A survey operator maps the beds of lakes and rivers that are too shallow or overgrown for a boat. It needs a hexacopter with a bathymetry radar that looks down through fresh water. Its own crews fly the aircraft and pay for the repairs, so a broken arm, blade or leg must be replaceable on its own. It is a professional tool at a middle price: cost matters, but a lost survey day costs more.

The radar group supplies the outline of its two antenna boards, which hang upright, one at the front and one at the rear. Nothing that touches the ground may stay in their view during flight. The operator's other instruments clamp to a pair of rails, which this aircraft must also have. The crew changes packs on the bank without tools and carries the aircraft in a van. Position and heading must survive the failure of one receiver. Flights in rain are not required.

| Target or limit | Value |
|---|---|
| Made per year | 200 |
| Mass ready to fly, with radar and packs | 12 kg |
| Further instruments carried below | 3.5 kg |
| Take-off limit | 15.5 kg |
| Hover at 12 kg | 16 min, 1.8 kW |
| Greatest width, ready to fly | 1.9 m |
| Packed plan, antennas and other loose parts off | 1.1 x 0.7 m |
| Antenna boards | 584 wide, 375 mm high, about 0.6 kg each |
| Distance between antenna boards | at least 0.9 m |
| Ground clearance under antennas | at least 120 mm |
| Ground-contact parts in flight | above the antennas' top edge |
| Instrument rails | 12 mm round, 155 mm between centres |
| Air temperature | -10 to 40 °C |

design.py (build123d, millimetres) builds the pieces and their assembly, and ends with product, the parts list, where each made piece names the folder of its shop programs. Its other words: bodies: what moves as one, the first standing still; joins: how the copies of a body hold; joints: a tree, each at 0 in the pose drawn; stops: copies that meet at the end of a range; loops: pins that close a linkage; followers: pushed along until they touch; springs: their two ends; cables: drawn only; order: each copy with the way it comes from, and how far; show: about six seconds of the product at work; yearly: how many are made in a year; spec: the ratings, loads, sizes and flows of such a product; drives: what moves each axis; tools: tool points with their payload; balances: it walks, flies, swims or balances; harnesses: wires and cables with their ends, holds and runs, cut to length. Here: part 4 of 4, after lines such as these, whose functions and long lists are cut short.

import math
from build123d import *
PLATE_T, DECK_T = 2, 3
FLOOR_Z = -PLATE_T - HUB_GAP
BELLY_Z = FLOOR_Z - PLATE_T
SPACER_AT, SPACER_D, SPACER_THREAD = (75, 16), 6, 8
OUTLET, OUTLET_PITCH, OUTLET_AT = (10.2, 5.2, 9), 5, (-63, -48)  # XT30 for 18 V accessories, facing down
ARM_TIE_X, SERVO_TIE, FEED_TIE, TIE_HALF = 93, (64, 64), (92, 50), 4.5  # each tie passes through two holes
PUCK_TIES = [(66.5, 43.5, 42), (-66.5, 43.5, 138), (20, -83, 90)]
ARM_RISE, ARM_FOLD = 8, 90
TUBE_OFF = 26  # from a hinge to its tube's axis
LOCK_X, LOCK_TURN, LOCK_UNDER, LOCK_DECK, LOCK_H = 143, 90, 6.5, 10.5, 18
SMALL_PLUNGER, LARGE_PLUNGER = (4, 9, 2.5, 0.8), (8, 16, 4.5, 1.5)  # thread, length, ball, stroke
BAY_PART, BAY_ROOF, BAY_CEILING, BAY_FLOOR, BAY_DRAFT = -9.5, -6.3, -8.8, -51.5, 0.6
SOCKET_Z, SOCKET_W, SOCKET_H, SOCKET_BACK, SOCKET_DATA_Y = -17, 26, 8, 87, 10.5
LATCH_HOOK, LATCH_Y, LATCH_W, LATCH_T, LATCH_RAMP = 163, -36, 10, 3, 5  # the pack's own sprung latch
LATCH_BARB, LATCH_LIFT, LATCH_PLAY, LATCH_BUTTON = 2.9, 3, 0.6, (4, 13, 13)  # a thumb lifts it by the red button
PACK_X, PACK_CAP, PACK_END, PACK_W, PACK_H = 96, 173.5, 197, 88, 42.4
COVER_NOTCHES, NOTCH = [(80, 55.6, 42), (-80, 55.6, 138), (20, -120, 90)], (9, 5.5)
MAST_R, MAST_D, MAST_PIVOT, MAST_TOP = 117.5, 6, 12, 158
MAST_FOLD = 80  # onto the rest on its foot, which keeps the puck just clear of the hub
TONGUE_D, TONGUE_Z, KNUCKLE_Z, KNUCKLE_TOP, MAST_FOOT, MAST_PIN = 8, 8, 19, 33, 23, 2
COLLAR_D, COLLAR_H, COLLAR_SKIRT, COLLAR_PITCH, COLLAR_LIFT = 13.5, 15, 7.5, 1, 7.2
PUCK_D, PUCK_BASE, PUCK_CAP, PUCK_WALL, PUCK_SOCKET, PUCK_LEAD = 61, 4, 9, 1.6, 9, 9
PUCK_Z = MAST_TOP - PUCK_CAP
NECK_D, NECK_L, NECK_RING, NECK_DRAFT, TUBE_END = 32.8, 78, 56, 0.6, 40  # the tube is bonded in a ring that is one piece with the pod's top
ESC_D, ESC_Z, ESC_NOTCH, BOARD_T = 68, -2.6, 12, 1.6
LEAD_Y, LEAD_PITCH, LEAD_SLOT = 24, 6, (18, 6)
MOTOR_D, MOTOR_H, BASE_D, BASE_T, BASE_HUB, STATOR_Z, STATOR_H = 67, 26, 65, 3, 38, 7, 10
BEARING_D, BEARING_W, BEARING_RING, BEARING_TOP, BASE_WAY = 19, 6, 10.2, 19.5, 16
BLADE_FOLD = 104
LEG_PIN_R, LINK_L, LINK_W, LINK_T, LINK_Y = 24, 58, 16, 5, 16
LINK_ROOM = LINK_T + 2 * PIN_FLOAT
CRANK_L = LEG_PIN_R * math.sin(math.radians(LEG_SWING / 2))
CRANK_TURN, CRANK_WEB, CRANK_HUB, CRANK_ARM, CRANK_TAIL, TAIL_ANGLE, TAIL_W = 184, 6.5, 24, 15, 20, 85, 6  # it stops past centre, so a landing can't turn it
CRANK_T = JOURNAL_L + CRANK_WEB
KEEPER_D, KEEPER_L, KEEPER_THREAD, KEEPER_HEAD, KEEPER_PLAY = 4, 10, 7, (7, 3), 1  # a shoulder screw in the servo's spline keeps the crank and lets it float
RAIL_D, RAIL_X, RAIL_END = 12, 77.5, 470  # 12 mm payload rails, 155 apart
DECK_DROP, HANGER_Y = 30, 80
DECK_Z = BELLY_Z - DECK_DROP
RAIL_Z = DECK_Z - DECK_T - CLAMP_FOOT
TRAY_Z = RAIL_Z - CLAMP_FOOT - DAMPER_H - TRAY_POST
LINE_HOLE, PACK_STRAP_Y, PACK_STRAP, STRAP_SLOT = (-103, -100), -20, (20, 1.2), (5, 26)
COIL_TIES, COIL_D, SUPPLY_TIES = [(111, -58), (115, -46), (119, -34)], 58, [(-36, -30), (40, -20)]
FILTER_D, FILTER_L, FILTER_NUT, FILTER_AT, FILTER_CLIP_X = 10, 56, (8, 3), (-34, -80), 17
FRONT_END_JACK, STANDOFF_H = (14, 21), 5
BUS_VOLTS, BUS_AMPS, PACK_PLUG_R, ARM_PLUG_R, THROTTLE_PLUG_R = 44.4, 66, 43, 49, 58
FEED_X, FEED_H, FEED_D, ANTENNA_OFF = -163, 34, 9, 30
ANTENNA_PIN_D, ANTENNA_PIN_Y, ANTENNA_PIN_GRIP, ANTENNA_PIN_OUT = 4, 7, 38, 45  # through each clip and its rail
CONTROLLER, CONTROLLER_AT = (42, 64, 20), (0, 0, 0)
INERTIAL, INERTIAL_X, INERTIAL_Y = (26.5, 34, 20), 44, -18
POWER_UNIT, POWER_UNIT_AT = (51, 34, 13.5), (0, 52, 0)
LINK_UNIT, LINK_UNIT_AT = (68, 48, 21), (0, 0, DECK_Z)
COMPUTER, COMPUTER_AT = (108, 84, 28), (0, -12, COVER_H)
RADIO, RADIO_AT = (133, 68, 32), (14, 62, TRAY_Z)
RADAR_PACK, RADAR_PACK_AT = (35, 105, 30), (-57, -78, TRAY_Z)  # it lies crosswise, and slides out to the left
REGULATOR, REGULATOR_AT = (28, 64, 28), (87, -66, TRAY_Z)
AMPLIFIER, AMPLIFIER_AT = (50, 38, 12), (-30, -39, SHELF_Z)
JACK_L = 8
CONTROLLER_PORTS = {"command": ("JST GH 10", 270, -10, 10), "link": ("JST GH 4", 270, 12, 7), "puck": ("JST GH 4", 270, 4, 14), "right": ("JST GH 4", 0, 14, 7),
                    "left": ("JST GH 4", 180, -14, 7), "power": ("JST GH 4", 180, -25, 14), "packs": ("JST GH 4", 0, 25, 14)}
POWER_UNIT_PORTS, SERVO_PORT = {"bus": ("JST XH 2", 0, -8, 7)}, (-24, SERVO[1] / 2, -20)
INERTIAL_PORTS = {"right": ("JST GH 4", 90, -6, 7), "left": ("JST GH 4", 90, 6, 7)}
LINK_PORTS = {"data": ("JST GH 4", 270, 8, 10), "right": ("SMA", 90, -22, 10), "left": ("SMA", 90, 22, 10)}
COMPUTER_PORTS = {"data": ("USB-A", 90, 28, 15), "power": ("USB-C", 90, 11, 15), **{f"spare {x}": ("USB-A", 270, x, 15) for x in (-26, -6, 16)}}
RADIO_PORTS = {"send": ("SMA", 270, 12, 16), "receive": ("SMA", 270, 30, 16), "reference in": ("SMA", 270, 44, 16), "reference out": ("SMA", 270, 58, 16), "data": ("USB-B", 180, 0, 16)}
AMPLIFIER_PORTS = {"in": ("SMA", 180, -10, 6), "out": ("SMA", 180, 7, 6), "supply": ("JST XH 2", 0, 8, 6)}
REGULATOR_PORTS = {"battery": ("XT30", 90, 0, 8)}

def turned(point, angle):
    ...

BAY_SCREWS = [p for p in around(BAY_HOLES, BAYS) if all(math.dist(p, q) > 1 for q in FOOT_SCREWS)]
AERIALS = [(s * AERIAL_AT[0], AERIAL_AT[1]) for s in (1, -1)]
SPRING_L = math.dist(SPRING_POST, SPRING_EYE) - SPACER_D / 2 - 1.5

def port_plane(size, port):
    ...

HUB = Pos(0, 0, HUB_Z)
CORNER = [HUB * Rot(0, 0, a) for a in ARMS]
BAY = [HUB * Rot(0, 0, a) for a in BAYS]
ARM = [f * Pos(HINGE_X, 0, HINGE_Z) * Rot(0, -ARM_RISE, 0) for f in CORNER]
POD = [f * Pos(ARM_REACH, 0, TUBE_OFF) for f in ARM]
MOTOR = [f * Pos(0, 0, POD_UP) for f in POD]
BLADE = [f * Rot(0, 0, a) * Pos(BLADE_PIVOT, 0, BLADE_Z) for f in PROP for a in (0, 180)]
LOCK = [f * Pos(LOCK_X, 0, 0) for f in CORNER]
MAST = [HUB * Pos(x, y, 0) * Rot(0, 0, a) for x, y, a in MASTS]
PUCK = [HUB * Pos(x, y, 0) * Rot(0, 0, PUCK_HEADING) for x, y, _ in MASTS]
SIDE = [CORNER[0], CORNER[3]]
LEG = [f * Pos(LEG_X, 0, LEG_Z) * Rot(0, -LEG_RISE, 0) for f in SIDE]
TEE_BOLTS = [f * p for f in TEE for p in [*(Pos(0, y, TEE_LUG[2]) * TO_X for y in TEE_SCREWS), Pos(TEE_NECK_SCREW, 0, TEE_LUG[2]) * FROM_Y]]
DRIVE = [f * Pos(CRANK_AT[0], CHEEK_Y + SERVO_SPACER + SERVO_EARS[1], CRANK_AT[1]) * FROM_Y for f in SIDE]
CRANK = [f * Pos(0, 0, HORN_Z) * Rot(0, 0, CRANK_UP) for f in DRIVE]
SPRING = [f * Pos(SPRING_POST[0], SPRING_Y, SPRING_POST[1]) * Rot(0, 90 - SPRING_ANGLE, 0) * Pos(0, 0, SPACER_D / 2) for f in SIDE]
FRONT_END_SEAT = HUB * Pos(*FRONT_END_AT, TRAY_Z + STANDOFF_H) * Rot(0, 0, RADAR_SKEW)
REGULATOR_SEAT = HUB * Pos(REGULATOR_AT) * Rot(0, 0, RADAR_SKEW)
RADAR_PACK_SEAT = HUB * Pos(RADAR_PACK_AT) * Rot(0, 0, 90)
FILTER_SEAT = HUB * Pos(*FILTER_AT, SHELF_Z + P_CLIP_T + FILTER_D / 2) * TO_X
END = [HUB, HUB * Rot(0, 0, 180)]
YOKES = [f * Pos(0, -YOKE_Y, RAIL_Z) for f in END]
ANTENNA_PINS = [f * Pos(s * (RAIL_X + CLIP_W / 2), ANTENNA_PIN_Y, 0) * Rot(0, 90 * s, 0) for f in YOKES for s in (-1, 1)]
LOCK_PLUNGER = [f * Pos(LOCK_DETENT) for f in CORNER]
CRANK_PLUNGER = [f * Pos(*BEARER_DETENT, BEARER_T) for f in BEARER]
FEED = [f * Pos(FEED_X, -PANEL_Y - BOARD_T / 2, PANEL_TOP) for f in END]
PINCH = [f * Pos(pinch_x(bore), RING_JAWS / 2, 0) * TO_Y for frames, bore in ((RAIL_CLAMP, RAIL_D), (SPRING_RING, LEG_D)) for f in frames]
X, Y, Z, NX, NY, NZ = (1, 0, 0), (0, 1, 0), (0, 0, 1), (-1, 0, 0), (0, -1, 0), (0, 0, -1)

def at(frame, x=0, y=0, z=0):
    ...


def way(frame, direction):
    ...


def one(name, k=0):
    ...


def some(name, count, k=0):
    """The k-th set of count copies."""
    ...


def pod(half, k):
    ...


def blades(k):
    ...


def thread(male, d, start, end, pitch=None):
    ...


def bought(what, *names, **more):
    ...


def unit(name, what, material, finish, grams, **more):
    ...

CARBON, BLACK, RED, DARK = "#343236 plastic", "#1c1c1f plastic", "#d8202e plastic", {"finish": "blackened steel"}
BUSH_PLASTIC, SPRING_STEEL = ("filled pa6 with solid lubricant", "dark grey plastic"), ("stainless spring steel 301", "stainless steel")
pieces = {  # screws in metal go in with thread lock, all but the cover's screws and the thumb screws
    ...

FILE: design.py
    **unit("Crank bush", "plain sleeve bush 20 x 23 x 10, steel-backed PTFE, ISO 3547", "steel", "zinc steel", 7.4),
    **unit("Shaft shim", "shim ring 6 x 10 x 0.5, stainless", "stainless steel", "stainless steel", 0.2),
    **unit("Bearing wave washer", "wave spring washer for bearing 626, 18.6 x 15.3 x 0.25, 25 N", "spring steel", "bright steel", 0.172, flexible=True),
    **unit("Grommet", "oval rubber grommet for a 26 x 14 hole, 2 mm panel", "rubber", "black rubber", 1),
    **unit("Pack strap", "hook-and-loop battery strap 20 x 200, rubber-faced", "nylon fabric", BLACK, 4, flexible=True),
    **unit("Accessory socket", "XT30 female connector, panel mount, solder cups", "PA6", "yellow plastic", 2),
    **unit("Lock screw", "shoulder screw 4 x 10, M3, 12.9, thread lock", "alloy steel 12.9", "blackened steel", 2.2, threads=[thread(True, 3, (0, 0, 0), (0, 0, -7))]),
    **unit("Keeper screw", "shoulder screw 4 x 10, M3, 12.9, thread lock", "alloy steel 12.9", "blackened steel", 2.2, threads=[thread(True, 3, (0, 0, 0), (0, 0, -KEEPER_THREAD))]),
    **unit("Thumb screw", "wing screw M3 x 12, plastic head", "steel", RED, 2, threads=[thread(True, 3, (0, 0, 0), (0, 0, -12))]),
    **unit("Deck post", "male-female hexagon standoff M3 x 30 + 6, 5.5 across flats, stainless", "stainless steel", "stainless steel", 6,
           threads=[thread(False, 3, (0, 0, 0), (0, 0, SPACER_THREAD)), thread(True, 3, (0, 0, DECK_DROP), (0, 0, DECK_DROP + 6))]),
    **unit("Link spacer", "aluminium round spacer M8 x 5, plain, outside 12", "aluminium", "aluminium", 0.8),
    **unit("Servo spacer", "aluminium round spacer M3 x 15, plain, outside 6", "aluminium", "aluminium", 0.82),
    **unit("Board spacer", "nylon round spacer M3 x 5, plain, outside 6", "PA6", "white plastic", 0.1),
    **bought("BEARING 626", "Bearing outer ring", "Bearing inner ring"),
    **bought("ISO7380 M2.5x8", "Cover screw", "Socket screw", **DARK),
    **bought("ISO7380 M3x6", "Crank screw", **DARK),
    **bought("ISO7380 M3x8", "Top screw", "Belly screw", "Post screw", "Deck screw", **DARK),
    **bought("ISO7380 M3x8", "Yoke screw", "Shelf screw", "Amplifier screw", finish="stainless steel"),
    **bought("ISO7380 M3x10", "Propeller screw", **DARK),
    **bought("ISO7380 M3x12", "Retract screw", **DARK),
    **bought("ISO7380 M3x14", "Board screw", finish="stainless steel"),
    **bought("ISO7380 M4x10", "Motor screw", "Hanger screw", "Tray screw", "Blade screw", **DARK),
    **bought("ISO7380 M4x12", "Filter screw", finish="stainless steel"),
    **bought("ISO4762 M3x5", "Horn screw", **DARK),
    **bought("ISO4762 M3x12", "Pinch screw", **DARK),
    **bought("ISO4762 M3x16", "Tee screw", **DARK),
    **bought("ISO4762 M3x25", "Spring anchor", "Servo screw", **DARK),
    **bought("TAPPING 2.2x8", "Bay screw", "Controller screw", "Outlet screw", **DARK),
    **bought("TAPPING 2.2x9.5", "Mast screw", **DARK),
    **bought("TAPPING 2.9x9.5", "Panel screw", **DARK),
    **bought("TAPPING 2.9x13", "Pod screw", **DARK),
    **bought("ISO10511 M3", "Board nut", "Tee nut", "Anchor nut"),
    **bought("ISO10511 M4", "Filter nut"),
    **unit("Cover nut", "broaching nut M2.5 for laminates, knurled shank for a 4.2 hole", "stainless steel", "stainless steel", 0.3, threads=[thread(False, 2.5, (0, 0, 1.5), (0, 0, -1.5))]),
    **bought("INSERT M3x4", "Clip insert"),
    **bought("ISO7089 M4", "Motor washer", "Filter washer"),
    **unit("Crank washer", "large washer ISO7093 M3, 9 x 0.8, zinc steel", "steel", "zinc steel", 0.35),
    **unit("Friction washer", "ptfe washer 8.4 x 17 x 0.8", "PTFE", "white plastic", 0.3),
    **unit("Blade disc spring", "disc spring washer DIN 2093 C 16, 16 x 8.2 x 0.4, free height 0.9, stainless, 130 N", *SPRING_STEEL, 0.47),
    **unit("Lock wave washer", "light wave spring washer 4.2 x 7 x 0.15, free height 1, 20 N/mm", "stainless spring steel 301", "stainless steel", 0.04),
    **bought("DIN6799 5", "Hinge clip", "Shaft clip"),
    **bought("DIN6799 6", "Leg clip", "Link clip"),
    **bought("ISO2338 6x16", "Crank stop"),
    **bought("ISO2338 4x12", "Catch pin"),
    **bought("ISO2338 2x8", "Mast pin"),
}

bodies, joins, joints, stops, loops, springs, drives, followers = {"frame": ["Lower plate-1"]}, [], [], [], [], [], [], []


def hinge(name, on, moves, frame, axis, place=(0, 0, 0), **more):
    return {"name": name, "type": "hinge", "on": on, "moves": moves, "at": at(frame, *place), "axis": way(frame, axis), **more}


def slide(name, on, copy, frame, axis, travel, place=(0, 0, 0), **more):
    """One copy as a body on a slide of the same name."""
    bodies[name] = [copy]
    joints.append({"name": name, "type": "slide", "on": on, "moves": name, "at": at(frame, *place), "axis": way(frame, axis), "range": [0, travel], **more})


def detent(name, ball, cam, frame, stroke):
    slide(name, "frame", ball, frame, NZ, stroke)
    followers.append({"joint": name, "between": [ball, cam], "toward": -1})


def unpinned(end):
    return {f"{end} antenna pin {i}": ANTENNA_PIN_OUT for i in (1, 2)}


for k, end in enumerate(("front", "rear")):  # for transport the feed is unplugged, the pins drawn, the yoke slackened and the antenna taken right away
    bodies[f"{end} antenna"] = [*some("Panel clip", 2, k), *some("Clip insert", 4, k), one("Yoke bar", k), *some("Yoke screw", 4, k), one("Antenna panel", k),
                                *some("Panel screw", 8, k), one("Antenna feed", k)]
    joints.append({"name": f"{end} antenna", "type": "slide", "on": "frame", "moves": f"{end} antenna", "at": at(YOKES[k], RAIL_X), "axis": way(END[k], NY),
                   "range": [0, ANTENNA_OFF], "comes_out": True, "after": unpinned(end), "holds_by": [one("Antenna pin", 2 * k + 1), one("Payload rail", k)]})
    for i, name in enumerate(unpinned(end), 2 * k):
        pin, clip = one("Antenna pin", i), one("Panel clip", i)
        slide(name, f"{end} antenna", pin, ANTENNA_PINS[i], Z, ANTENNA_PIN_OUT, comes_out=True, holds_by=[pin, clip])
        stops.append({"joint": name, "at": 0, "between": [pin, clip]})
    stops.append({"joint": f"{end} antenna", "at": 0, "between": [one("Panel clip", 2 * k + 1), one("Payload rail", k)]})
    joins += [[insert, one("Panel clip", 2 * k + i // 2), "press"] for i, insert in enumerate(some("Clip insert", 4, k))]  # melted in
    joins.append([one("Antenna feed", k), one("Antenna panel", k), "solder"])

for k in range(len(SIDE)):
    n = k + 1
    bodies[f"crank {n}"] = [one("Servo output", k), one("Retract crank", k), *some("Horn screw", 2, k), one("Keeper screw", k), one("Crank washer", k), one("Crank screw", k)]
    bodies[f"link {n}"] = [one("Retract link", k), *some("Link bush", 2, k)]
    bodies[f"leg {n}"] = [*(one(p, k) for p in ("Leg socket", "Link spacer", "Link pin", "Link clip", "Leg sleeve", "Leg clamp", "Thumb screw", "Leg tube", "Spring ring", "Spring anchor",
                                                "Anchor nut", "Skid tee", "Skid tube")),
                          one("Pinch screw", 8 + k), *some("Leg bush", 2, k), *some("Leg key pin", 2, k), *some("Tee screw", 3, k), *some("Tee nut", 3, k), *some("Skid cap", 2, k)]
    joints += [hinge(f"retract {n}", "frame", f"crank {n}", CRANK[k], NZ, range=[0, CRANK_TURN], lifted=True),
               hinge(f"link {n}", f"crank {n}", f"link {n}", CRANK[k], NZ, (CRANK_L, 0, CRANK_T + LINK_ROOM / 2)),
               hinge(f"leg {n}", "frame", f"leg {n}", LEG[k], Y)]
    loops.append({"between": [f"link {n}", f"leg {n}"], "at": at(LEG[k], LEG_PIN_R, LINK_Y + LINK_ROOM / 2), "axis": way(LEG[k], Y)})
    stops.append({"joint": f"retract {n}", "at": CRANK_TURN, "between": [one("Retract crank", k), one("Crank stop", k)]})
    detent(f"crank detent {n}", one("Crank detent ball", k), one("Retract crank", k), CRANK_PLUNGER[k], LARGE_PLUNGER[3])
    springs.append({"copy": one("Leg spring", k), "from": ["frame", at(SPRING[k])], "to": [f"leg {n}", at(SPRING[k], z=SPRING_L)]})
    drives.append({"joint": f"retract {n}", "by": [one("Servo case", k), one("Servo output", k)], "rated": 1.1, "peak": 3.2, "speed": 90, "brake": False})
    joins += [[one("Leg sleeve", k), one("Leg socket", k), "glue"], [one("Leg clamp", k), one("Leg sleeve", k), "clamp"], [one("Leg sleeve", k), one("Leg tube", k), "clamp"],
              [one("Spring ring", k), one("Leg tube", k), "clamp"], [one("Skid tee", k), one("Leg tube", k), "clamp"], [one("Skid tee", k), one("Skid tube", k), "clamp"],
              [one("Leg rest", k), one("Arm tube", 3 * k), "glue"], *([one(p, k), one("Crank bearer", k), "press"] for p in ("Crank bush", "Crank stop")),
              *([b, one("Retract link", k), "press"] for b in some("Link bush", 2, k)),
              *([pin, one(p, k), "press"] for pin, p in zip(some("Leg key pin", 2, k), ("Leg socket", "Skid tee"))),
              *([b, one("Leg socket", k), "press"] for b in some("Leg bush", 2, k)), *([c, one("Skid tube", k), "press"] for c in some("Skid cap", 2, k))]

for k in range(len(ARM)):
    n = k + 1
    bodies[f"lock {n}"] = [one("Arm lock", k)]
    bodies[f"arm {n}"] = [*(one(p, k) for p in ("Root sleeve", "Catch pin", "Arm tube", "Arm rivet", "Lamp lens", "Speed controller", "Motor base", "Motor stator")),
                          pod("top", k), pod("bottom", k), one("Bearing wave washer", k),
                          *some("Hinge bush", 2, k), *some("Pod screw", 4, k), *some("Controller screw", 3, k), *some("Motor screw", 4, k), *some("Motor washer", 4, k),
                          *some("Bearing outer ring", 2, k), *([] if k % 3 else [one("Leg rest", k // 3)])]
    bodies[f"rotor {n}"] = [*(one(p, k) for p in ("Motor bell", "Motor rotor", "Motor shaft", "Shaft shim", "Shaft clip", "Propeller hub", "Blade strap")),
                            *some("Bearing inner ring", 2, k), *some("Propeller screw", 4, k), *some("Friction washer", 4, k), *some("Blade disc spring", 2, k),
                            *some("Blade screw", 2, k)]
    end = "rear" if k < 3 else "front"
    clear = {**unpinned(end), f"{end} antenna": ANTENNA_OFF} if k % 3 else {f"retract {k // 3 + 1}": CRANK_TURN}
    joints += [hinge(f"lock {n}", "frame", f"lock {n}", LOCK[k], Z, (0, 0, 2), range=[0, LOCK_TURN], holds_by=[one("Lock detent ball", k), one("Arm lock", k)]),
               hinge(f"arm fold {n}", "frame", f"arm {n}", ARM[k], Y, range=[0, ARM_FOLD], lifted=True, holds_by=[one("Arm lock", k), one("Catch pin", k)],
                     after={f"lock {n}": LOCK_TURN, f"blade fold {n}a": 90, f"blade fold {n}b": -90, **clear}),
               hinge(f"rotor {n}", f"arm {n}", f"rotor {n}", MOTOR[k], NZ if k % 2 else Z, (0, 0, BEARING_TOP / 2))]
    for side, copy, frame, washer in zip("ab", blades(k), BLADE[2 * k:], some("Friction washer", 4, k)[::2]):
        bodies[f"blade {n}{side}"] = [copy]
        joints.append(hinge(f"blade fold {n}{side}", f"rotor {n}", f"blade {n}{side}", frame, Z, range=[-BLADE_FOLD, BLADE_FOLD], holds_by=[washer, copy]))
    stops += [{"joint": f"arm fold {n}", "at": angle, "between": [one("Root sleeve", k), one("Hinge bracket", k)]} for angle in (0, ARM_FOLD)]
    stops += [{"joint": f"lock {n}", "at": angle, "between": [one("Arm lock", k), "Top plate-1"]} for angle in (0, LOCK_TURN)]
    detent(f"lock detent {n}", one("Lock detent ball", k), one("Arm lock", k), LOCK_PLUNGER[k], SMALL_PLUNGER[3])
    pack, latch = one("Battery", k), one("Battery latch", k)
    slide(f"pack {n}", "frame", pack, BAY[k], X, PACK_CAP - PACK_X, (PACK_X, 0, BAY_FLOOR + PACK_H / 2), comes_out=True, after={f"pack latch {n}": LATCH_LIFT},
          holds_by=[latch, one("Battery bay", k)])
    slide(f"pack latch {n}", f"pack {n}", latch, BAY[k], Z, LATCH_LIFT, (PACK_END, LATCH_Y, BAY_FLOOR), holds_by="hand")
    stops += [{"joint": f"pack {n}", "at": 0, "between": [pack, one("Battery socket", k)]}, *({"joint": f"pack latch {n}", "at": z, "between": [latch, pack]} for z in (0, LATCH_LIFT))]
    drives.append({"joint": f"rotor {n}", "by": [one("Motor stator", k), one("Motor rotor", k)], "rated": 0.8, "peak": 1.3, "speed": 32400, "brake": False})
    joins += [[one("Arm tube", k), one("Root sleeve", k), "glue"], [one("Arm tube", k), pod("top", k), "glue"],  # structural epoxy; a rivet and a peg back it up
              [one("Catch pin", k), one("Root sleeve", k), "press"], [one("Arm rivet", k), one("Root sleeve", k), "stake"], [one("Lamp lens", k), pod("bottom", k), "glue"],
              [one("Motor stator", k), one("Motor base", k), "glue"], [one("Motor rotor", k), one("Motor bell", k), "glue"], [one("Motor shaft", k), one("Motor bell", k), "press"],
              *([pin, one("Hinge bracket", k), "press"] for pin in some("Bracket pin", 4, k)),
              *([b, one("Root sleeve", k), "press"] for b in some("Hinge bush", 2, k)), [one("Bearing outer ring", 2 * k), one("Motor base", k), "press"],
              *([r, one("Motor shaft", k), "press"] for r in some("Bearing inner ring", 2, k))]  # light fits with retaining compound; the upper outer ring slides

MAST_TUBES = ["Right mast tube-1", "Left mast tube-1", "Mast tube-1"]
for k in range(len(MAST)):
    n, unscrewed = k + 1, 360 * COLLAR_LIFT / COLLAR_PITCH
    bodies[f"mast {n}"] = [one("Mast knuckle", k), MAST_TUBES[k], *(one(p, k) for p in ("Mast key pin", "Puck base", "Satellite receiver", "Puck cap"))]
    bodies[f"collar {n}"] = [one("Mast collar", k)]
    joints += [hinge(f"mast fold {n}", "frame", f"mast {n}", MAST[k], Y, (0, 0, MAST_PIVOT), range=[0, MAST_FOLD], after={f"collar {n}": unscrewed},
                     holds_by=[one("Mast collar", k), one("Mast foot", k)]),
               {**hinge(f"collar {n}", f"mast {n}", f"collar {n}", MAST[k], Z, (0, 0, MAST_FOOT), range=[0, unscrewed]), "type": "screw", "pitch": COLLAR_PITCH}]  # the mast is free here; the collar could run on off its thread
    stops += [{"joint": f"mast fold {n}", "at": angle, "between": [one("Mast knuckle", k), one("Mast foot", k)]} for angle in (0, MAST_FOLD)]
    joins += [[one("Mast pin", k), one("Mast foot", k), "press"], [MAST_TUBES[k], one("Mast knuckle", k), "glue"], [one("Mast key pin", k), one("Mast knuckle", k), "press"],
              *([copy, one("Puck base", k), "glue"] for copy in (MAST_TUBES[k], one("Satellite receiver", k), one("Puck cap", k)))]

joins += [[clamp, one("Payload rail", i // 2 % 2), "clamp"] for i, clamp in enumerate(some("Rail clamp", 8))]
# Cased units sit on acrylic foam tape, which peels off for a change
joins += [[copy, "Top plate-1", "glue"] for copy in ("Flight controller-1", "Inertial unit-1", "Inertial unit-2", "Power unit-1")]
joins += [[copy, "Radar tray-1", "glue"] for copy in ("Radar radio-1", "Radar regulator-1")]
joins += [["Radio link-1", "Deck-1", "glue"], ["Recording computer-1", "Cover-1", "glue"]]  # taped too
joins += [[clip, "Sending filter-1", "clamp"] for clip in some("Filter clip", 2)]
joins += [[nut, "Top plate-1", "press"] for nut in some("Cover nut", 5)]
joins += [["Pack strap-1", copy, "tie"] for copy in ("Radar tray-1", "Radar battery-1")]  # drawn tight and closed by hook and loop


def put(copies, frame=HUB, side=Z, travel=40):
    return {"put": [copies] if isinstance(copies, str) else copies, "from": way(frame, side), "travel": travel}


def group(name, first, steps):
    return {"group": name, "steps": [{"put": [first]}, *steps]}


def bracket_group(k):
    return group(f"bracket {k + 1}", one("Hinge bracket", k), [put(some("Bracket pin", 4, k)), put([one("Lock plunger", k), one("Lock detent ball", k)], side=NZ, travel=60)])


def bay_group(k):
    return group(f"bay {k + 1}", one("Battery bay", k), [put(one("Battery socket", k), BAY[k], NX, 20), put(some("Socket screw", 2, k), BAY[k], X, 95)])


def bearing(k, upper):
    return [one(f"Bearing {ring} ring", 2 * k + upper) for ring in ("outer", "inner")]


def bell_group(k):
    """The upper bearing is pressed on by its inner ring, with the shaft's head on the anvil."""
    return group(f"bell {k + 1}", one("Motor bell", k), [put(one("Motor shaft", k), ARM[k]), put(bearing(k, True), ARM[k], NZ), put(one("Motor rotor", k), ARM[k], NZ)])


def arm_group(k):
    f = ARM[k]
    rest = [] if k % 3 else [put(one("Leg rest", k // 3), f, NX, 200)]
    return group(f"arm {k + 1}", one("Motor base", k), [
        put(bearing(k, False), f, NZ), put(one("Bearing wave washer", k), f), put(one("Motor stator", k), f), put(f"@bell {k + 1}", f), put(one("Shaft shim", k), f, NZ),
        put(one("Shaft clip", k), f, NX, 45), put(pod("top", k), f, NZ), put(some("Motor washer", 4, k), f, NZ), put(some("Motor screw", 4, k), f, NZ),
        put(one("Arm tube", k), f, NX, 50), put(one("Speed controller", k), f, NZ), put(some("Controller screw", 3, k), f, NZ),
        put(f"@pod bottom {k + 1}", f, NZ), put(some("Pod screw", 4, k), f, NZ), *rest, put(one("Root sleeve", k), f, NX), put(one("Arm rivet", k), f, Y), put(one("Catch pin", k)),
        put(one("Hinge bush", 2 * k), f, Y), put(one("Hinge bush", 2 * k + 1), f, NY), put(f"@bracket {k + 1}", CORNER[k], NX),
        put(one("Hinge pin", k), f, Y, 50), put(one("Hinge clip", k), f, NX)])

def leg_steps(k):
    f, s, bolts = LEG[k], SIDE[k], range(3 * k, 3 * k + 3)
    inward, outward = -way(s, Y)[1], way(s, X)[0]
    return [group(f"bearer {k + 1}", one("Crank bearer", k), [put(one("Crank bush", k), s, NY), put(one("Crank stop", k), s, NY),
                                                              put([one("Crank plunger", k), one("Crank detent ball", k)], s, Y)]),
            group(f"retract {k + 1}", one("Retract base", k), [
                put(f"@bearer {k + 1}", s, NY, 20), put(some("Servo spacer", 4, k), s, Y), put([one("Servo case", k), one("Servo output", k)], s, Y), put(some("Servo screw", 4, k), s, Y),
                put(some("Horn screw", 2, k), s, NY, 25), put(one("Retract crank", k), s, NY, 25), put(one("Keeper screw", k), s, NY, 30),
                put(one("Spring post", k), s, X), put(one("Post screw", k), s, NY)]),
            put(f"@retract {k + 1}", side=NZ, travel=90), put(some("Retract screw", 4, k), side=NZ, travel=90),
            group(f"link {k + 1}", one("Retract link", k), [put(some("Link bush", 2, k), f, Y)]),
            group(f"socket {k + 1}", one("Leg socket", k), [put(one("Leg sleeve", k), f, X, 60), put(one("Leg key pin", 2 * k), f, NY),
                                                            put(one("Leg bush", 2 * k), f, Y), put(one("Leg bush", 2 * k + 1), f, NY), put(one("Link spacer", k), f, Y),
                                                            put(f"@link {k + 1}", f, Y), put(one("Link pin", k), f, Y), put(one("Link clip", k), f, NZ)]),
            {"put": [f"@socket {k + 1}"], "path": [[0, 6 * inward, 0], [0, 0, -90]]},
            put([one("Leg spacer", k), one("Bearer spacer", k)], s, NZ), put(one("Leg pin", k), s, Y, 95), put(some("Leg clip", 2, k), f, NX),
            {"put": [one("Crank washer", k)], "path": [[0, 2 * inward, 0], [30 * outward, 0, 5]]}, put(one("Crank screw", k), s, NY, 70),
            group(f"shin {k + 1}", one("Leg tube", k), [put(one("Spring ring", k), f, X, 210), put(one("Pinch screw", 8 + k), f, Y),
                                                        put(one("Spring anchor", k), f, NY), put(one("Anchor nut", k), f, Y)]),
            put(one("Leg clamp", k), f, X), put(f"@shin {k + 1}", f, X, 150), put(one("Thumb screw", k), f, Z, 15),
            put(one("Leg spring", k), f, NY, 12), put(one("Skid tee", k), f, X), put(one("Leg key pin", 2 * k + 1), f, Y), put(one("Skid tube", k), f, Y, 330),
            *(put(one("Tee screw", i), TEE_BOLTS[i], Z, 20) for i in bolts), *(put(one("Tee nut", i), TEE_BOLTS[i], NZ, 10) for i in bolts),
            put(one("Skid cap", 2 * k), f, Y), put(one("Skid cap", 2 * k + 1), f, NY)]


def mast_group(k):
    return group(f"mast {k + 1}", one("Mast foot", k), [put(one("Mast knuckle", k)), put(one("Mast pin", k), MAST[k], Y), put(one("Mast collar", k))])


def antenna_steps(k):
    f = END[k]
    return [group(f"antenna {k + 1}", one("Antenna panel", k), [
        put(one("Antenna feed", k)), put(some("Panel clip", 2, k), f, Y), put(some("Panel screw", 8, k), f, NY), put(some("Clip insert", 4, k)),
        put(one("Yoke bar", k)), put(some("Yoke screw", 4, k))]), put(f"@antenna {k + 1}", f, NY, ANTENNA_OFF),
        *(put(one("Antenna pin", i), ANTENNA_PINS[i], Z, ANTENNA_PIN_OUT) for i in (2 * k, 2 * k + 1))]


def propeller_steps(k):
    washers = some("Friction washer", 4, k)
    return [put(copies, ARM[k]) for copies in (one("Propeller hub", k), some("Propeller screw", 4, k), washers[::2], blades(k),
                                               washers[1::2], some("Blade disc spring", 2, k), one("Blade strap", k), some("Blade screw", 2, k))]


SIX = range(len(ARM))
order = [
    {"put": ["Lower plate-1"]}, put(some("Grommet", 2)), put("Accessory socket-1"), put(some("Outlet screw", 2), side=NZ),
    put(some("Hub spacer", 12)), put(some("Belly screw", 4), side=NZ), put(some("Deck post", 4), side=NZ),
    put(some("Board spacer", 4)), put("Distribution board-1", travel=60), put(some("Board screw", 4)), put(some("Board nut", 4), side=NZ),
    *(step for k in SIX for step in (group(f"pod bottom {k + 1}", pod("bottom", k), [put(one("Lamp lens", k), ARM[k])]), bracket_group(k), bell_group(k), arm_group(k),
                                     put(f"@arm {k + 1}"))),
    put(some("Belly screw", 12)[4:], side=NZ), *(step for k in SIX for step in (bay_group(k), put(f"@bay {k + 1}", travel=70))),
    group("top plate", "Top plate-1", [put(some("Cover nut", 5), side=NZ), put(some("Grommet", 2, 1))]), put("@top plate"), put(some("Top screw", 24)), put(some("Bay screw", len(BAY_SCREWS))),
    put(some("Arm lock", 6)), put(some("Lock wave washer", 6)), put(some("Lock screw", 6)),
    put(["Flight controller-1", "Inertial unit-1", "Inertial unit-2", "Power unit-1"]),
    *(step for k in range(3) for step in (mast_group(k), put(f"@mast {k + 1}"))), put(some("Mast screw", 6)),
    put(MAST_TUBES), *(put(one("Mast key pin", k), MAST[k], Y, 15) for k in range(3)), *(put(some(p, 3)) for p in ("Puck base", "Satellite receiver", "Puck cap")),
    *leg_steps(0), *leg_steps(1),
    group("deck", "Deck-1", [put("Radio link-1"), put(some("Link antenna", 2), side=NZ), put(some("Antenna nut", 2)), put(some("Rail clamp", 4), side=NZ), put(some("Hanger screw", 4))]),
    put("@deck", side=NZ, travel=70), put(some("Deck screw", 4), side=NZ),
    {"put": ["Cover-1"], "path": [[0, 0, 45], [0, -4, 0], [330, 0, 0], [0, 0, 130]]}, put(some("Cover screw", 2), travel=170), put(some("Cover screw", 5)[2:]), put("Recording computer-1", travel=30),
    group("filter", "Sending filter-1", [put("Filter clip-1", side=NX), put("Filter clip-2", side=X)]),
    group("shelf", "Radar shelf-1", [put("@filter"), put(some("Filter washer", 2)), put(some("Filter screw", 2)), put(some("Filter nut", 2), side=NZ),
                                     put("Power amplifier-1"), put(some("Amplifier screw", 4), side=NZ)]),
    group("radar", "Radar tray-1", [put(some("Board spacer", 4, 1)), put("Radar front end-1"), put(some("Board screw", 4, 1)), put(some("Board nut", 4, 1), side=NZ),
                                    put(["Radar radio-1", "Radar battery-1", "Radar regulator-1"]), {"put": ["Pack strap-1"], "in_place": "threaded"},
                                    put(some("Shelf post", 4)), put(some("Shelf screw", 4), side=NZ), put("@shelf"), put(some("Shelf screw", 4, 1)),
                                    put(some("Tray post", 4)), put(some("Tray screw", 4), side=NZ),
                                    put(some("Damper", 4)), put(some("Rail clamp", 4, 1))]),
    put("@radar", side=NZ, travel=120), put(some("Payload rail", 2), side=NY, travel=600), *antenna_steps(0), *antenna_steps(1),
    *(put(one("Pinch screw", i), PINCH[i], Z, 30) for i in range(8)), *(step for k in SIX for step in propeller_steps(k)),
    *(put([one("Battery", k), one("Battery latch", k)], BAY[k], X, 90) for k in SIX),  # the floor's edge lifts the latch by its ramp
]

# ---------------------------------------------------------------- wiring
# Rails
#   44.4 V  six packs, three pairs in series, joined on the distribution board: 45 A in hover, 66 A with the full payload, 120 A for seconds at full thrust
#           a pack's leads take a third of it (AWG12 silicone, good for 38 A), an arm's a sixth (AWG16 silicone, 21 A); all on XT60 (30 A, 60 A peak)
#   7.4 V   step-down on the distribution board behind its own fuse F2, 5 A: both retract servos, each behind a resettable fuse (F4, F5) that holds 1.5 A and trips at 3 A
#   18 V    step-down on the distribution board behind its own fuse F3, 3 A: the socket under the hub, by "Accessory outlet"
#   9 V     power unit, alone behind F1, 3 A: flight controller, inertial units, pucks, radio link
#   5 V     radar regulator, from the radar's own 11.1 V pack through its fuse and switch, 5 A: computer, radio, front end, power amplifier
# Drives and sensors
#   each motor: the speed controller in its pod, by "Motor"; power and throttle reach it by "Arm"; it has no encoder and brakes electrically;
#               the controllers are all alike, and two leads are crossed on each clockwise motor
#   each retract servo: outputs 7 and 8 of the flight controller, by "Command" and "Retract"
#   inertial units and the front puck: the flight controller's CAN ports, by "Inertial" and "Puck"; each rear puck goes through an inertial unit
#   packs: each reports charge, cell voltages, current and heat on a CAN bus, by "Pack data" and "Pack monitor", which also brings the bus voltage from a divider;
#          over that bus one pack's button starts or stops all six, and they close their switches, through pre-charge, only if their voltages match
#   radar: the radio sends through front end, power amplifier, filter and "Sending feed", and listens through "Receiving feed" and front end;
#          its second channel reads the phase of each step through the coiled "Reference loop"
# Stopping: a stick command stops the motors and the packs' buttons cut the bus; an aircraft has no stop button.

harnesses = []


def harness(name, after, ends, runs, holds=None, **conductors):
    harnesses.append({"name": name, "after": after, "ends": ends, "holds": holds or {}, "runs": runs, **conductors})


def on_board(copy, ref, **more):
    return {"board": copy, "ref": ref, **more}


def lead(copy, frame, place, out, row=Y, by="lead", **more):
    return {"on": copy, "by": by, "at": at(frame, *place), "out": way(frame, out), "row": way(frame, row), **more}


def socket(copy, place, size, port):
    return lead(copy, HUB * Pos(place) * port_plane(size, port).location, (0, 0, JACK_L * (port[0] == "SMA")), Z, X, port[0])


def tie(copy, frame, place, along, **more):
    return {"tie": copy, "at": at(frame, *place), "along": way(frame, along), **more}


def stuck(copy, frame, place, along, by="tape", **more):
    return {"by": by, "on": copy, "at": at(frame, *place), "along": way(frame, along), **more}


def led(frame, *places):
    return [at(frame, *p) for p in places]


def controller(port):
    return socket("Flight controller-1", CONTROLLER_AT, CONTROLLER, CONTROLLER_PORTS[port])


def inertial(k, port):
    return socket(one("Inertial unit", k), (-INERTIAL_X if k else INERTIAL_X, INERTIAL_Y, 0), INERTIAL, INERTIAL_PORTS[port])


def front_end_jack(side, end, **more):
    return lead(FRONT_END_BOARD, FRONT_END_SEAT, (side * FRONT_END_JACK[0], end * FRONT_END_JACK[1], BOARD_T + JACK_L), Z, X, "SMA", **more)


def radio(port):
    return socket("Radar radio-1", RADIO_AT, RADIO, RADIO_PORTS[port])


def amplifier(port):
    return socket("Power amplifier-1", AMPLIFIER_AT, AMPLIFIER, AMPLIFIER_PORTS[port])


def filter_jack(side, **more):
    return lead("Sending filter-1", FILTER_SEAT, (0, 0, side * (FILTER_L / 2 + JACK_L)), (0, 0, side), X, "SMA", **more)


def four_wires(nets, amps):
    return [[net, f"a.{i + 1}", f"b.{i + 1}", f"AWG26 {colour}", amps if i in (0, 3) else 0.05] for i, (net, colour) in enumerate(zip(nets, COLOURS))]


def coax(d, colour):
    return [{"kind": f"{colour} coax 50 ohm", "d": d, "from": "a", "to": "b", "amps": 0.05}]


POWER_BOARD, FRONT_END_BOARD = "Distribution board-1", "Radar front end-1"
PACK_AMPS, ARM_AMPS, PHASE_AMPS = BUS_AMPS / 3, BUS_AMPS / 6, 13
CAN, COLOURS = ("+9V", "CAN_H", "CAN_L", "GND"), ("red", "yellow", "green", "black")

for k in SIX:
    n, esc, middle = k + 1, one("Speed controller", k), f"MID{k // 2 + 1}"
    up, phases = way(POD[k], Z), "ACB" if k % 2 else "ABC"
    harness(f"Motor {n}", one("Arm tube", k), {"a": lead(one("Motor stator", k), MOTOR[k], (0, -LEAD_Y, STATOR_Z - 2.2), NZ, X, pitch=LEAD_PITCH), "b": on_board(esc, "J3", out=up)},
            [["a", 88, *led(POD[k], (16, -13, 5), (20, 0, 4), (14, 14, 6)), "b"]],
            wires=[[f"PHASE_{p}", f"a.{phases.index(p) + 1}", f"b.{i + 1}", "AWG16 black silicone", PHASE_AMPS] for i, p in enumerate("ABC")])
    harness(f"Arm {n}", one("Arm tube", k),
            {"bus": on_board(POWER_BOARD, f"J{k + 11}", after=f"@arm {n}"), "command": on_board(POWER_BOARD, f"J{k + 21}", after=f"@arm {n}"),
             "supply": on_board(esc, "J1", out=up), "throttle": on_board(esc, "J2", out=up)},
            [["bus", 73, "hub"], ["command", 42, "hub"], ["pod", 32, "supply"], ["pod", 25, "throttle"],
             {"via": ["hub", 495, *led(CORNER[k], (112, 0, -46), (148, 0, -20)), *led(ARM[k], (20, 0, TUBE_OFF), (200, 0, TUBE_OFF)), "pod"], "cover": "braid"}],
            {"hub": tie("Lower plate-1", CORNER[k], (ARM_TIE_X, 0, FLOOR_Z + 3.4), X, after=f"@arm {n}"),
             "pod": stuck(one("Arm tube", k), POD[k], (-TUBE_END - 8, 0, 9.4), X, "glue", after=esc)},
            wires=[["VBUS>VIN", "bus.2", "supply.1", "AWG16 red silicone", ARM_AMPS], ["GND", "bus.1", "supply.2", "AWG16 black silicone", ARM_AMPS],
                   [f"PWM{n}>PWM", "command.1", "throttle.1", "AWG26 orange silicone", 0.01], ["GND>SGND", "command.2", "throttle.2", "AWG26 brown silicone", 0.01]])
    harness(f"Pack {n}", f"@bay {n}", {"a": lead(one("Battery socket", k), BAY[k], (SOCKET_BACK, 0, SOCKET_Z), NX, Y, "solder", pitch=7.2), "b": on_board(POWER_BOARD, f"J{n}")},
            [["a", 53, "b"]], wires=[[middle if k % 2 else "GND", "a.1", "b.1", "AWG12 black silicone", PACK_AMPS],
                                     ["VBUS" if k % 2 else middle, "a.2", "b.2", "AWG12 red silicone", PACK_AMPS]])
    harness(f"Pack data {n}", f"@bay {n}",
            {"a": lead(one("Battery socket", k), BAY[k], (SOCKET_BACK, SOCKET_DATA_Y, SOCKET_Z), NX, Z, "solder", pitch=2.2), "b": on_board(POWER_BOARD, f"J{k + 41}")},
            [{"via": ["a", 48, "b"], "cover": "twisted"}], wires=[[net, f"a.{i}", f"b.{i}", f"AWG26 {COLOURS[i]}", 0.05] for i, net in enumerate(CAN[1:], 1)])

harness("Command", "@bay 6", {"a": controller("command"), "b": on_board(POWER_BOARD, "J30")}, [["a", 125, *led(HUB, (-6, -55, 0), (-20, -38, -14), (-14, -16, -16)), "b"]],
        wires=[[f"PWM{i}" if i < 9 else "GND", f"a.{i}", f"b.{i}", "AWG28 white" if i < 9 else "AWG28 black", 0.01] for i in range(1, 11)])
harness("Power unit feed", "@bay 6", {"a": socket("Power unit-1", POWER_UNIT_AT, POWER_UNIT, POWER_UNIT_PORTS["bus"]), "b": on_board(POWER_BOARD, "J31")},
        [["a", 125, *led(HUB, (44, 44, -1), (26, 36, -11), (4, 14, -14)), "b"]], wires=[["AVIONICS", "a.1", "b.1", "AWG22 red", 0.7], ["GND", "a.2", "b.2", "AWG22 black", 0.7]])
harness("Pack monitor", "@bay 6", {"a": controller("packs") | {"keyed": "label"}, "b": on_board(POWER_BOARD, "J35")},
        [{"via": ["a", 125, *led(HUB, (37, 42, 2), (22, 40, -9), (0, 26, -18)), "b"], "cover": "twisted"}], wires=four_wires(("VSENSE", *CAN[1:]), 0.05))
harness("Accessory outlet", "@bay 6", {"a": lead("Accessory socket-1", HUB, (*OUTLET_AT, BELLY_Z + OUTLET[2]), Z, X, "solder", pitch=OUTLET_PITCH), "b": on_board(POWER_BOARD, "J34", keyed="label")},
        [["a", 88, *led(HUB, (-52, -46, -28), (-32, -33, -17)), "b"]], wires=[["GND", "a.1", "b.1", "AWG20 black silicone", 3], ["+18V", "a.2", "b.2", "AWG20 red silicone", 3]])
harness("Controller supply", "Power unit-1", {"a": lead("Power unit-1", HUB * Pos(POWER_UNIT_AT), (-POWER_UNIT[0] / 2, -4, 9), NX), "b": controller("power")},
        [["a", 45, *led(HUB, (-40, 36, 12)), "b"]], wires=[[net, f"a.{i + 1}", f"b.{i + 1}", "AWG26 red" if i < 2 else "AWG26 black", 0.9] for i, net in enumerate(("+9V", "+9V", "GND", "GND"))])
harness("Link", "@deck", {"a": controller("link") | {"keyed": "label"}, "b": socket("Radio link-1", LINK_UNIT_AT, LINK_UNIT, LINK_PORTS["data"]) | {"keyed": "label"}},
        [{"via": ["a", 145, *led(HUB, (6, -56, 0), (9, -70, -30), (6, -73, -55), (8, -55, -75)), "b"], "cover": "sleeve"}], wires=four_wires(("+9V", "TX>RX", "RX>TX", "GND"), 0.9))

for k, (near, far) in enumerate((("left", "right"), ("right", "left"))):
    s = -1 if k else 1
    harness(f"Inertial {k + 1}", "Power unit-1", {"a": controller(far), "b": inertial(k, near)}, [{"via": ["a", 24, "b"], "cover": "twisted"}], wires=four_wires(CAN, 0.2))
    harness(f"Link antenna {k + 1}", "Antenna nut-2", {"a": lead(one("Link antenna", k), HUB, (*AERIALS[k], DECK_Z - DECK_T + JACK_L), Z),
                                                       "b": socket("Radio link-1", LINK_UNIT_AT, LINK_UNIT, LINK_PORTS[far])},
            [["a", 115, *led(HUB, (88 * s, 81, -67), (40 * s, 74, -74)), "b"]], cables=coax(1.8, "black"))
    harness(f"Retract {k + 1}", "@bay 6", {"a": lead(one("Servo case", k), DRIVE[k], SERVO_PORT, Y, X, "JST XH 3", after=one("Leg pin", k)),
                                                     "b": on_board(POWER_BOARD, f"J{k + 32}", keyed="label")},
            [{"via": ["a", 74, "belly", 140, *led(SIDE[k], (18, 74, -64), (6, 73, -55), (14, 55, -30)), "b"], "cover": "twisted"}],
            {"belly": tie("Lower plate-1", SIDE[k], (*SERVO_TIE, BELLY_Z - 1.8), X)},
            wires=[[net, f"a.{i + 1}", f"b.{i + 1}", f"AWG24 {colour}", amps] for i, (net, colour, amps) in enumerate((("GND", "brown", 1), (f"SERVO{k + 1}", "red", 1), (f"PWM{k + 7}", "orange", 0.01)))])

for k, (end, loop) in enumerate(((inertial(0, "right"), [(62, 86, 34), (78, 70, 25), (87, 63, 11)]), (inertial(1, "left"), [(-62, 86, 34), (-78, 70, 25), (-87, 63, 11)]), (controller("puck"), [(10, -142, 22), (19, -136, 6)]))):
    x, y, angle = PUCK_TIES[k]
    beside = MAST_D / 2 + 1.6
    harness(f"Puck {k + 1}", "Puck cap-3", {"a": lead(one("Satellite receiver", k), PUCK[k], (-PUCK_LEAD, 0, PUCK_Z + 2 - PUCK_BASE), NZ), "b": end | {"fitted_in_place": True}},
            [["a", 43, "high", 51, "low", 120 if k == 2 else 104, *led(HUB, *loop, (*COVER_NOTCHES[k][:2], 2)), "plate", 56, "b"]],
            {"high": stuck(MAST_TUBES[k], PUCK[k], (0, beside, 105), Z), "low": tie(MAST_TUBES[k], MAST[k], (0, beside if k else -beside, 55), Z),
             "plate": tie("Top plate-1", HUB, (x, y, 1.6), (*turned((1, 0), angle), 0))},
            cables=[{"kind": "4x0.08 cable", "d": 2.8, "from": "a", "to": "b", "cores": [[net, str(i + 1), str(i + 1), COLOURS[i], 0.06] for i, net in enumerate(CAN)]}])

harness("Radar supply", "Radar regulator-1", {"a": lead("Radar battery-1", RADAR_PACK_SEAT, (-8, RADAR_PACK[1] / 2, 20), Y, Z),
                                              "b": lead("Radar regulator-1", REGULATOR_SEAT * port_plane(REGULATOR, REGULATOR_PORTS["battery"]).location, (0, 0, 0), Z, X, "XT30")},
        [["a", 140, *led(HUB, (-126, -72, -196), (-112, -48, -205), (-80, -33, -209)), "left", 78, "right", 78, *led(HUB, (70, -8, -206), (92, -6, -204)), "b"]],
        {name: tie("Radar tray-1", HUB, (*p, TRAY_Z + 2.4), X) for name, p in zip(("left", "right"), SUPPLY_TIES)},
        wires=[["GND", "a.1", "b.1", "AWG18 black silicone", 2], ["+11V1", "a.2", "b.2", "AWG18 red silicone", 2]])
harness("Front end supply", "Radar regulator-1", {"a": lead("Radar regulator-1", REGULATOR_SEAT, (-5, -22, REGULATOR[2]), Z), "b": on_board(FRONT_END_BOARD, "J5")},
        [["a", 75, *led(HUB, (68, -96, -170), (52, -112, -176)), "b"]], wires=[["VIN", "a.1", "b.1", "AWG22 red", 0.4], ["GND", "a.2", "b.2", "AWG22 black", 0.4]])
harness("Amplifier supply", "@shelf", {"a": lead("Radar regulator-1", REGULATOR_SEAT, (-REGULATOR[0] / 2, 21, 20), NX), "b": amplifier("supply")},
        [["a", 95, *led(HUB, (50, -34, -196), (20, -31, -180)), "b"]], wires=[["+5V", "a.1", "b.1", "AWG22 red", 0.6], ["GND", "a.2", "b.2", "AWG22 black", 0.6]])
for name, port, side, x in (("Sending jumper", "send", -1, 27), ("Receiving jumper", "receive", 1, 51)):
    harness(name, "Radar regulator-1", {"a": radio(port), "b": front_end_jack(side, 1)}, [["a", 95, *led(HUB, (x, -15, -180), (x, -38, -162)), "b"]], cables=coax(2.5, "white"))


def coil_turn(k, angles):
    """Points round the reference loop's k-th turn, from its tie at the bottom toward the next."""
    (x0, y0), (x1, y1), r = COIL_TIES[k], COIL_TIES[min(k + 1, len(COIL_TIES) - 1)], COIL_D / 2
    return led(HUB, *((x0 + (x1 - x0) * a / 360, y0 + (y1 - y0) * a / 360 - r * math.sin(math.radians(a)), TRAY_Z + 2 + r - r * math.cos(math.radians(a))) for a in angles))


harness("Reference loop", "Radar regulator-1", {"a": radio("reference out"), "b": radio("reference in")},
        [["a", 85, "turn 1", 185, *coil_turn(0, range(60, 360, 60)), "turn 2", 185, *coil_turn(1, range(60, 360, 60)), "turn 3", 205, *coil_turn(2, (60, 120, 180)), *led(HUB, (95, -12, -172), (70, -22, -186)), "b"]],
        {f"turn {k + 1}": tie("Radar tray-1", HUB, (*p, TRAY_Z + 2), NY) for k, p in enumerate(COIL_TIES)}, cables=coax(3.5, "white"))
harness("Drive jumper", "Tray screw-1", {"a": front_end_jack(-1, -1, exit=way(FRONT_END_SEAT, NY)), "b": amplifier("in")},
        [["a", 335, *led(HUB, (4, -150, -190), (-28, -178, -192), (-88, -131, -184), (-114, -92, -170), (-120, -52, -165), (-102, -30, -164)), "b"]], cables=coax(3.5, "white"))
harness("Filter jumper", "Amplifier screw-1", {"a": amplifier("out"), "b": filter_jack(-1)}, [["a", 65, *led(HUB, (-102, -63, -164)), "b"]], cables=coax(2.5, "white"))
feeds = [lead(one("Antenna feed", k), FEED[k], (0, 0, FEED_H), Z, X, "SMA", exit=way(FEED[k], (0.3, 1, 0))) for k in (0, 1)]
harness("Sending feed", "@antenna 1", {"a": filter_jack(1, exit=way(HUB, (0, -1, 0.3))), "b": feeds[0]},
        [["a", 530, *led(HUB, (3, -122, -152), (-37, -180, -145), (-85, -280, -124)), "b"]], cables=coax(5, "white"))
harness("Receiving feed", "@antenna 2", {"a": front_end_jack(1, -1), "b": feeds[1]},
        [["a", 292, *led(HUB, (40, -128, -150), (5, -215, -160), (45, -275, -130)), "out", 262, *led(HUB, (60, -380, -128), (92, -415, -140), (114, -368, -122)), "back", 120, "hub", 264,
          *led(HUB, (104, -90, -150)), "tray", 240, *led(HUB, (88, 140, -160)), "rail", 335, "b"]],
        {"out": tie("Payload rail-1", HUB, (RAIL_X - 6.2, -325, RAIL_Z - 6.2), Y), "back": tie("Payload rail-1", HUB, (RAIL_X + 8.8, -295, RAIL_Z), Y),
         "hub": tie("Payload rail-1", HUB, (RAIL_X + 4, -178, RAIL_Z - 7.8), Y), "tray": tie("Radar tray-1", HUB, (*FEED_TIE, TRAY_Z + 2.7), Y), "rail": tie("Payload rail-1", HUB, (RAIL_X + 8.8, 250, RAIL_Z), Y)}, cables=coax(5, "white"))
harness("Computer", "@radar", {"data": socket("Recording computer-1", COMPUTER_AT, COMPUTER, COMPUTER_PORTS["data"]), "radio": socket("Radar radio-1", RADIO_AT, RADIO, RADIO_PORTS["data"]),
                               "power": socket("Recording computer-1", COMPUTER_AT, COMPUTER, COMPUTER_PORTS["power"]),
                               "regulator": lead("Radar regulator-1", REGULATOR_SEAT, (-5, 22, REGULATOR[2]), Z)},
        [["data", 110, "plate"], ["power", 120, "plate"], ["plate", 175, *led(HUB, (-60, 163, -12), (-62, 172, -75)), "rail"], ["rail", 175, *led(HUB, (-62, 95, -145), (-100, 68, -175)), "radio"],
         ["rail", 270, *led(HUB, (-45, 85, -135), (60, -20, -155)), "regulator"]],
        {"plate": stuck("Top plate-1", HUB, (-48, 137, 4.6), (-0.4, 1, 0)), "rail": tie("Payload rail-2", HUB, (7 - RAIL_X, 142, RAIL_Z - 7), Y)},
        cables=[{"kind": "white USB cable", "d": 4, "from": "data", "to": "radio", "amps": 0.8}, {"kind": "white USB cable", "d": 3.5, "from": "regulator", "to": "power", "amps": 2.8}])

# A lanyard from the tray catches the front antenna if its pins are left out: it is hitched through the left clip, and its tail is cut short so that it can't reach the ground
cables = [{"d": 1, "finish": "light grey plastic", "through": [
    ["frame", at(HUB, *LINE_HOLE, TRAY_Z), [0, -0.95, 0.3]], ["front antenna", at(HUB, -104, -465, RAIL_Z + 14), [0, -0.95, 0.3]],
    ["front antenna", at(HUB, -88, -490, RAIL_Z), [0, 0, -1]], ["front antenna", at(HUB, -104, -494, RAIL_Z - 40), [-0.7, 0, -0.7]]]}]


def flying(turns, legs):
    return {**{f"rotor {k + 1}": 360 * turns for k in SIX}, "retract 1": legs, "retract 2": legs}


product = {
    "name": "Hexacopter drone with bathymetry radar",
    "yearly": 200,
    "pieces": pieces, "bodies": bodies, "joins": joins, "joints": joints, "stops": stops, "loops": loops, "springs": springs, "followers": followers, "drives": drives,
    "harnesses": harnesses, "cables": cables, "order": order,
    "balances": True,  # it flies
    "tools": [{"on": "Radar tray-1", "at": at(HUB, z=TRAY_Z), "payload_kg": 3.5}],
    "show": [{"move": flying(3, 0), "seconds": 1.5, "steady": True}, {"move": flying(8, CRANK_TURN), "seconds": 2.5, "steady": True},
             {"move": flying(13, 0), "seconds": 2.5, "steady": True}],
    "spec": {"grams": 12000,
             "volts": 44.4, "watts": 1800, "run_hours": 0.27, "celsius": [-10, 40], "rpm": 3600},
}
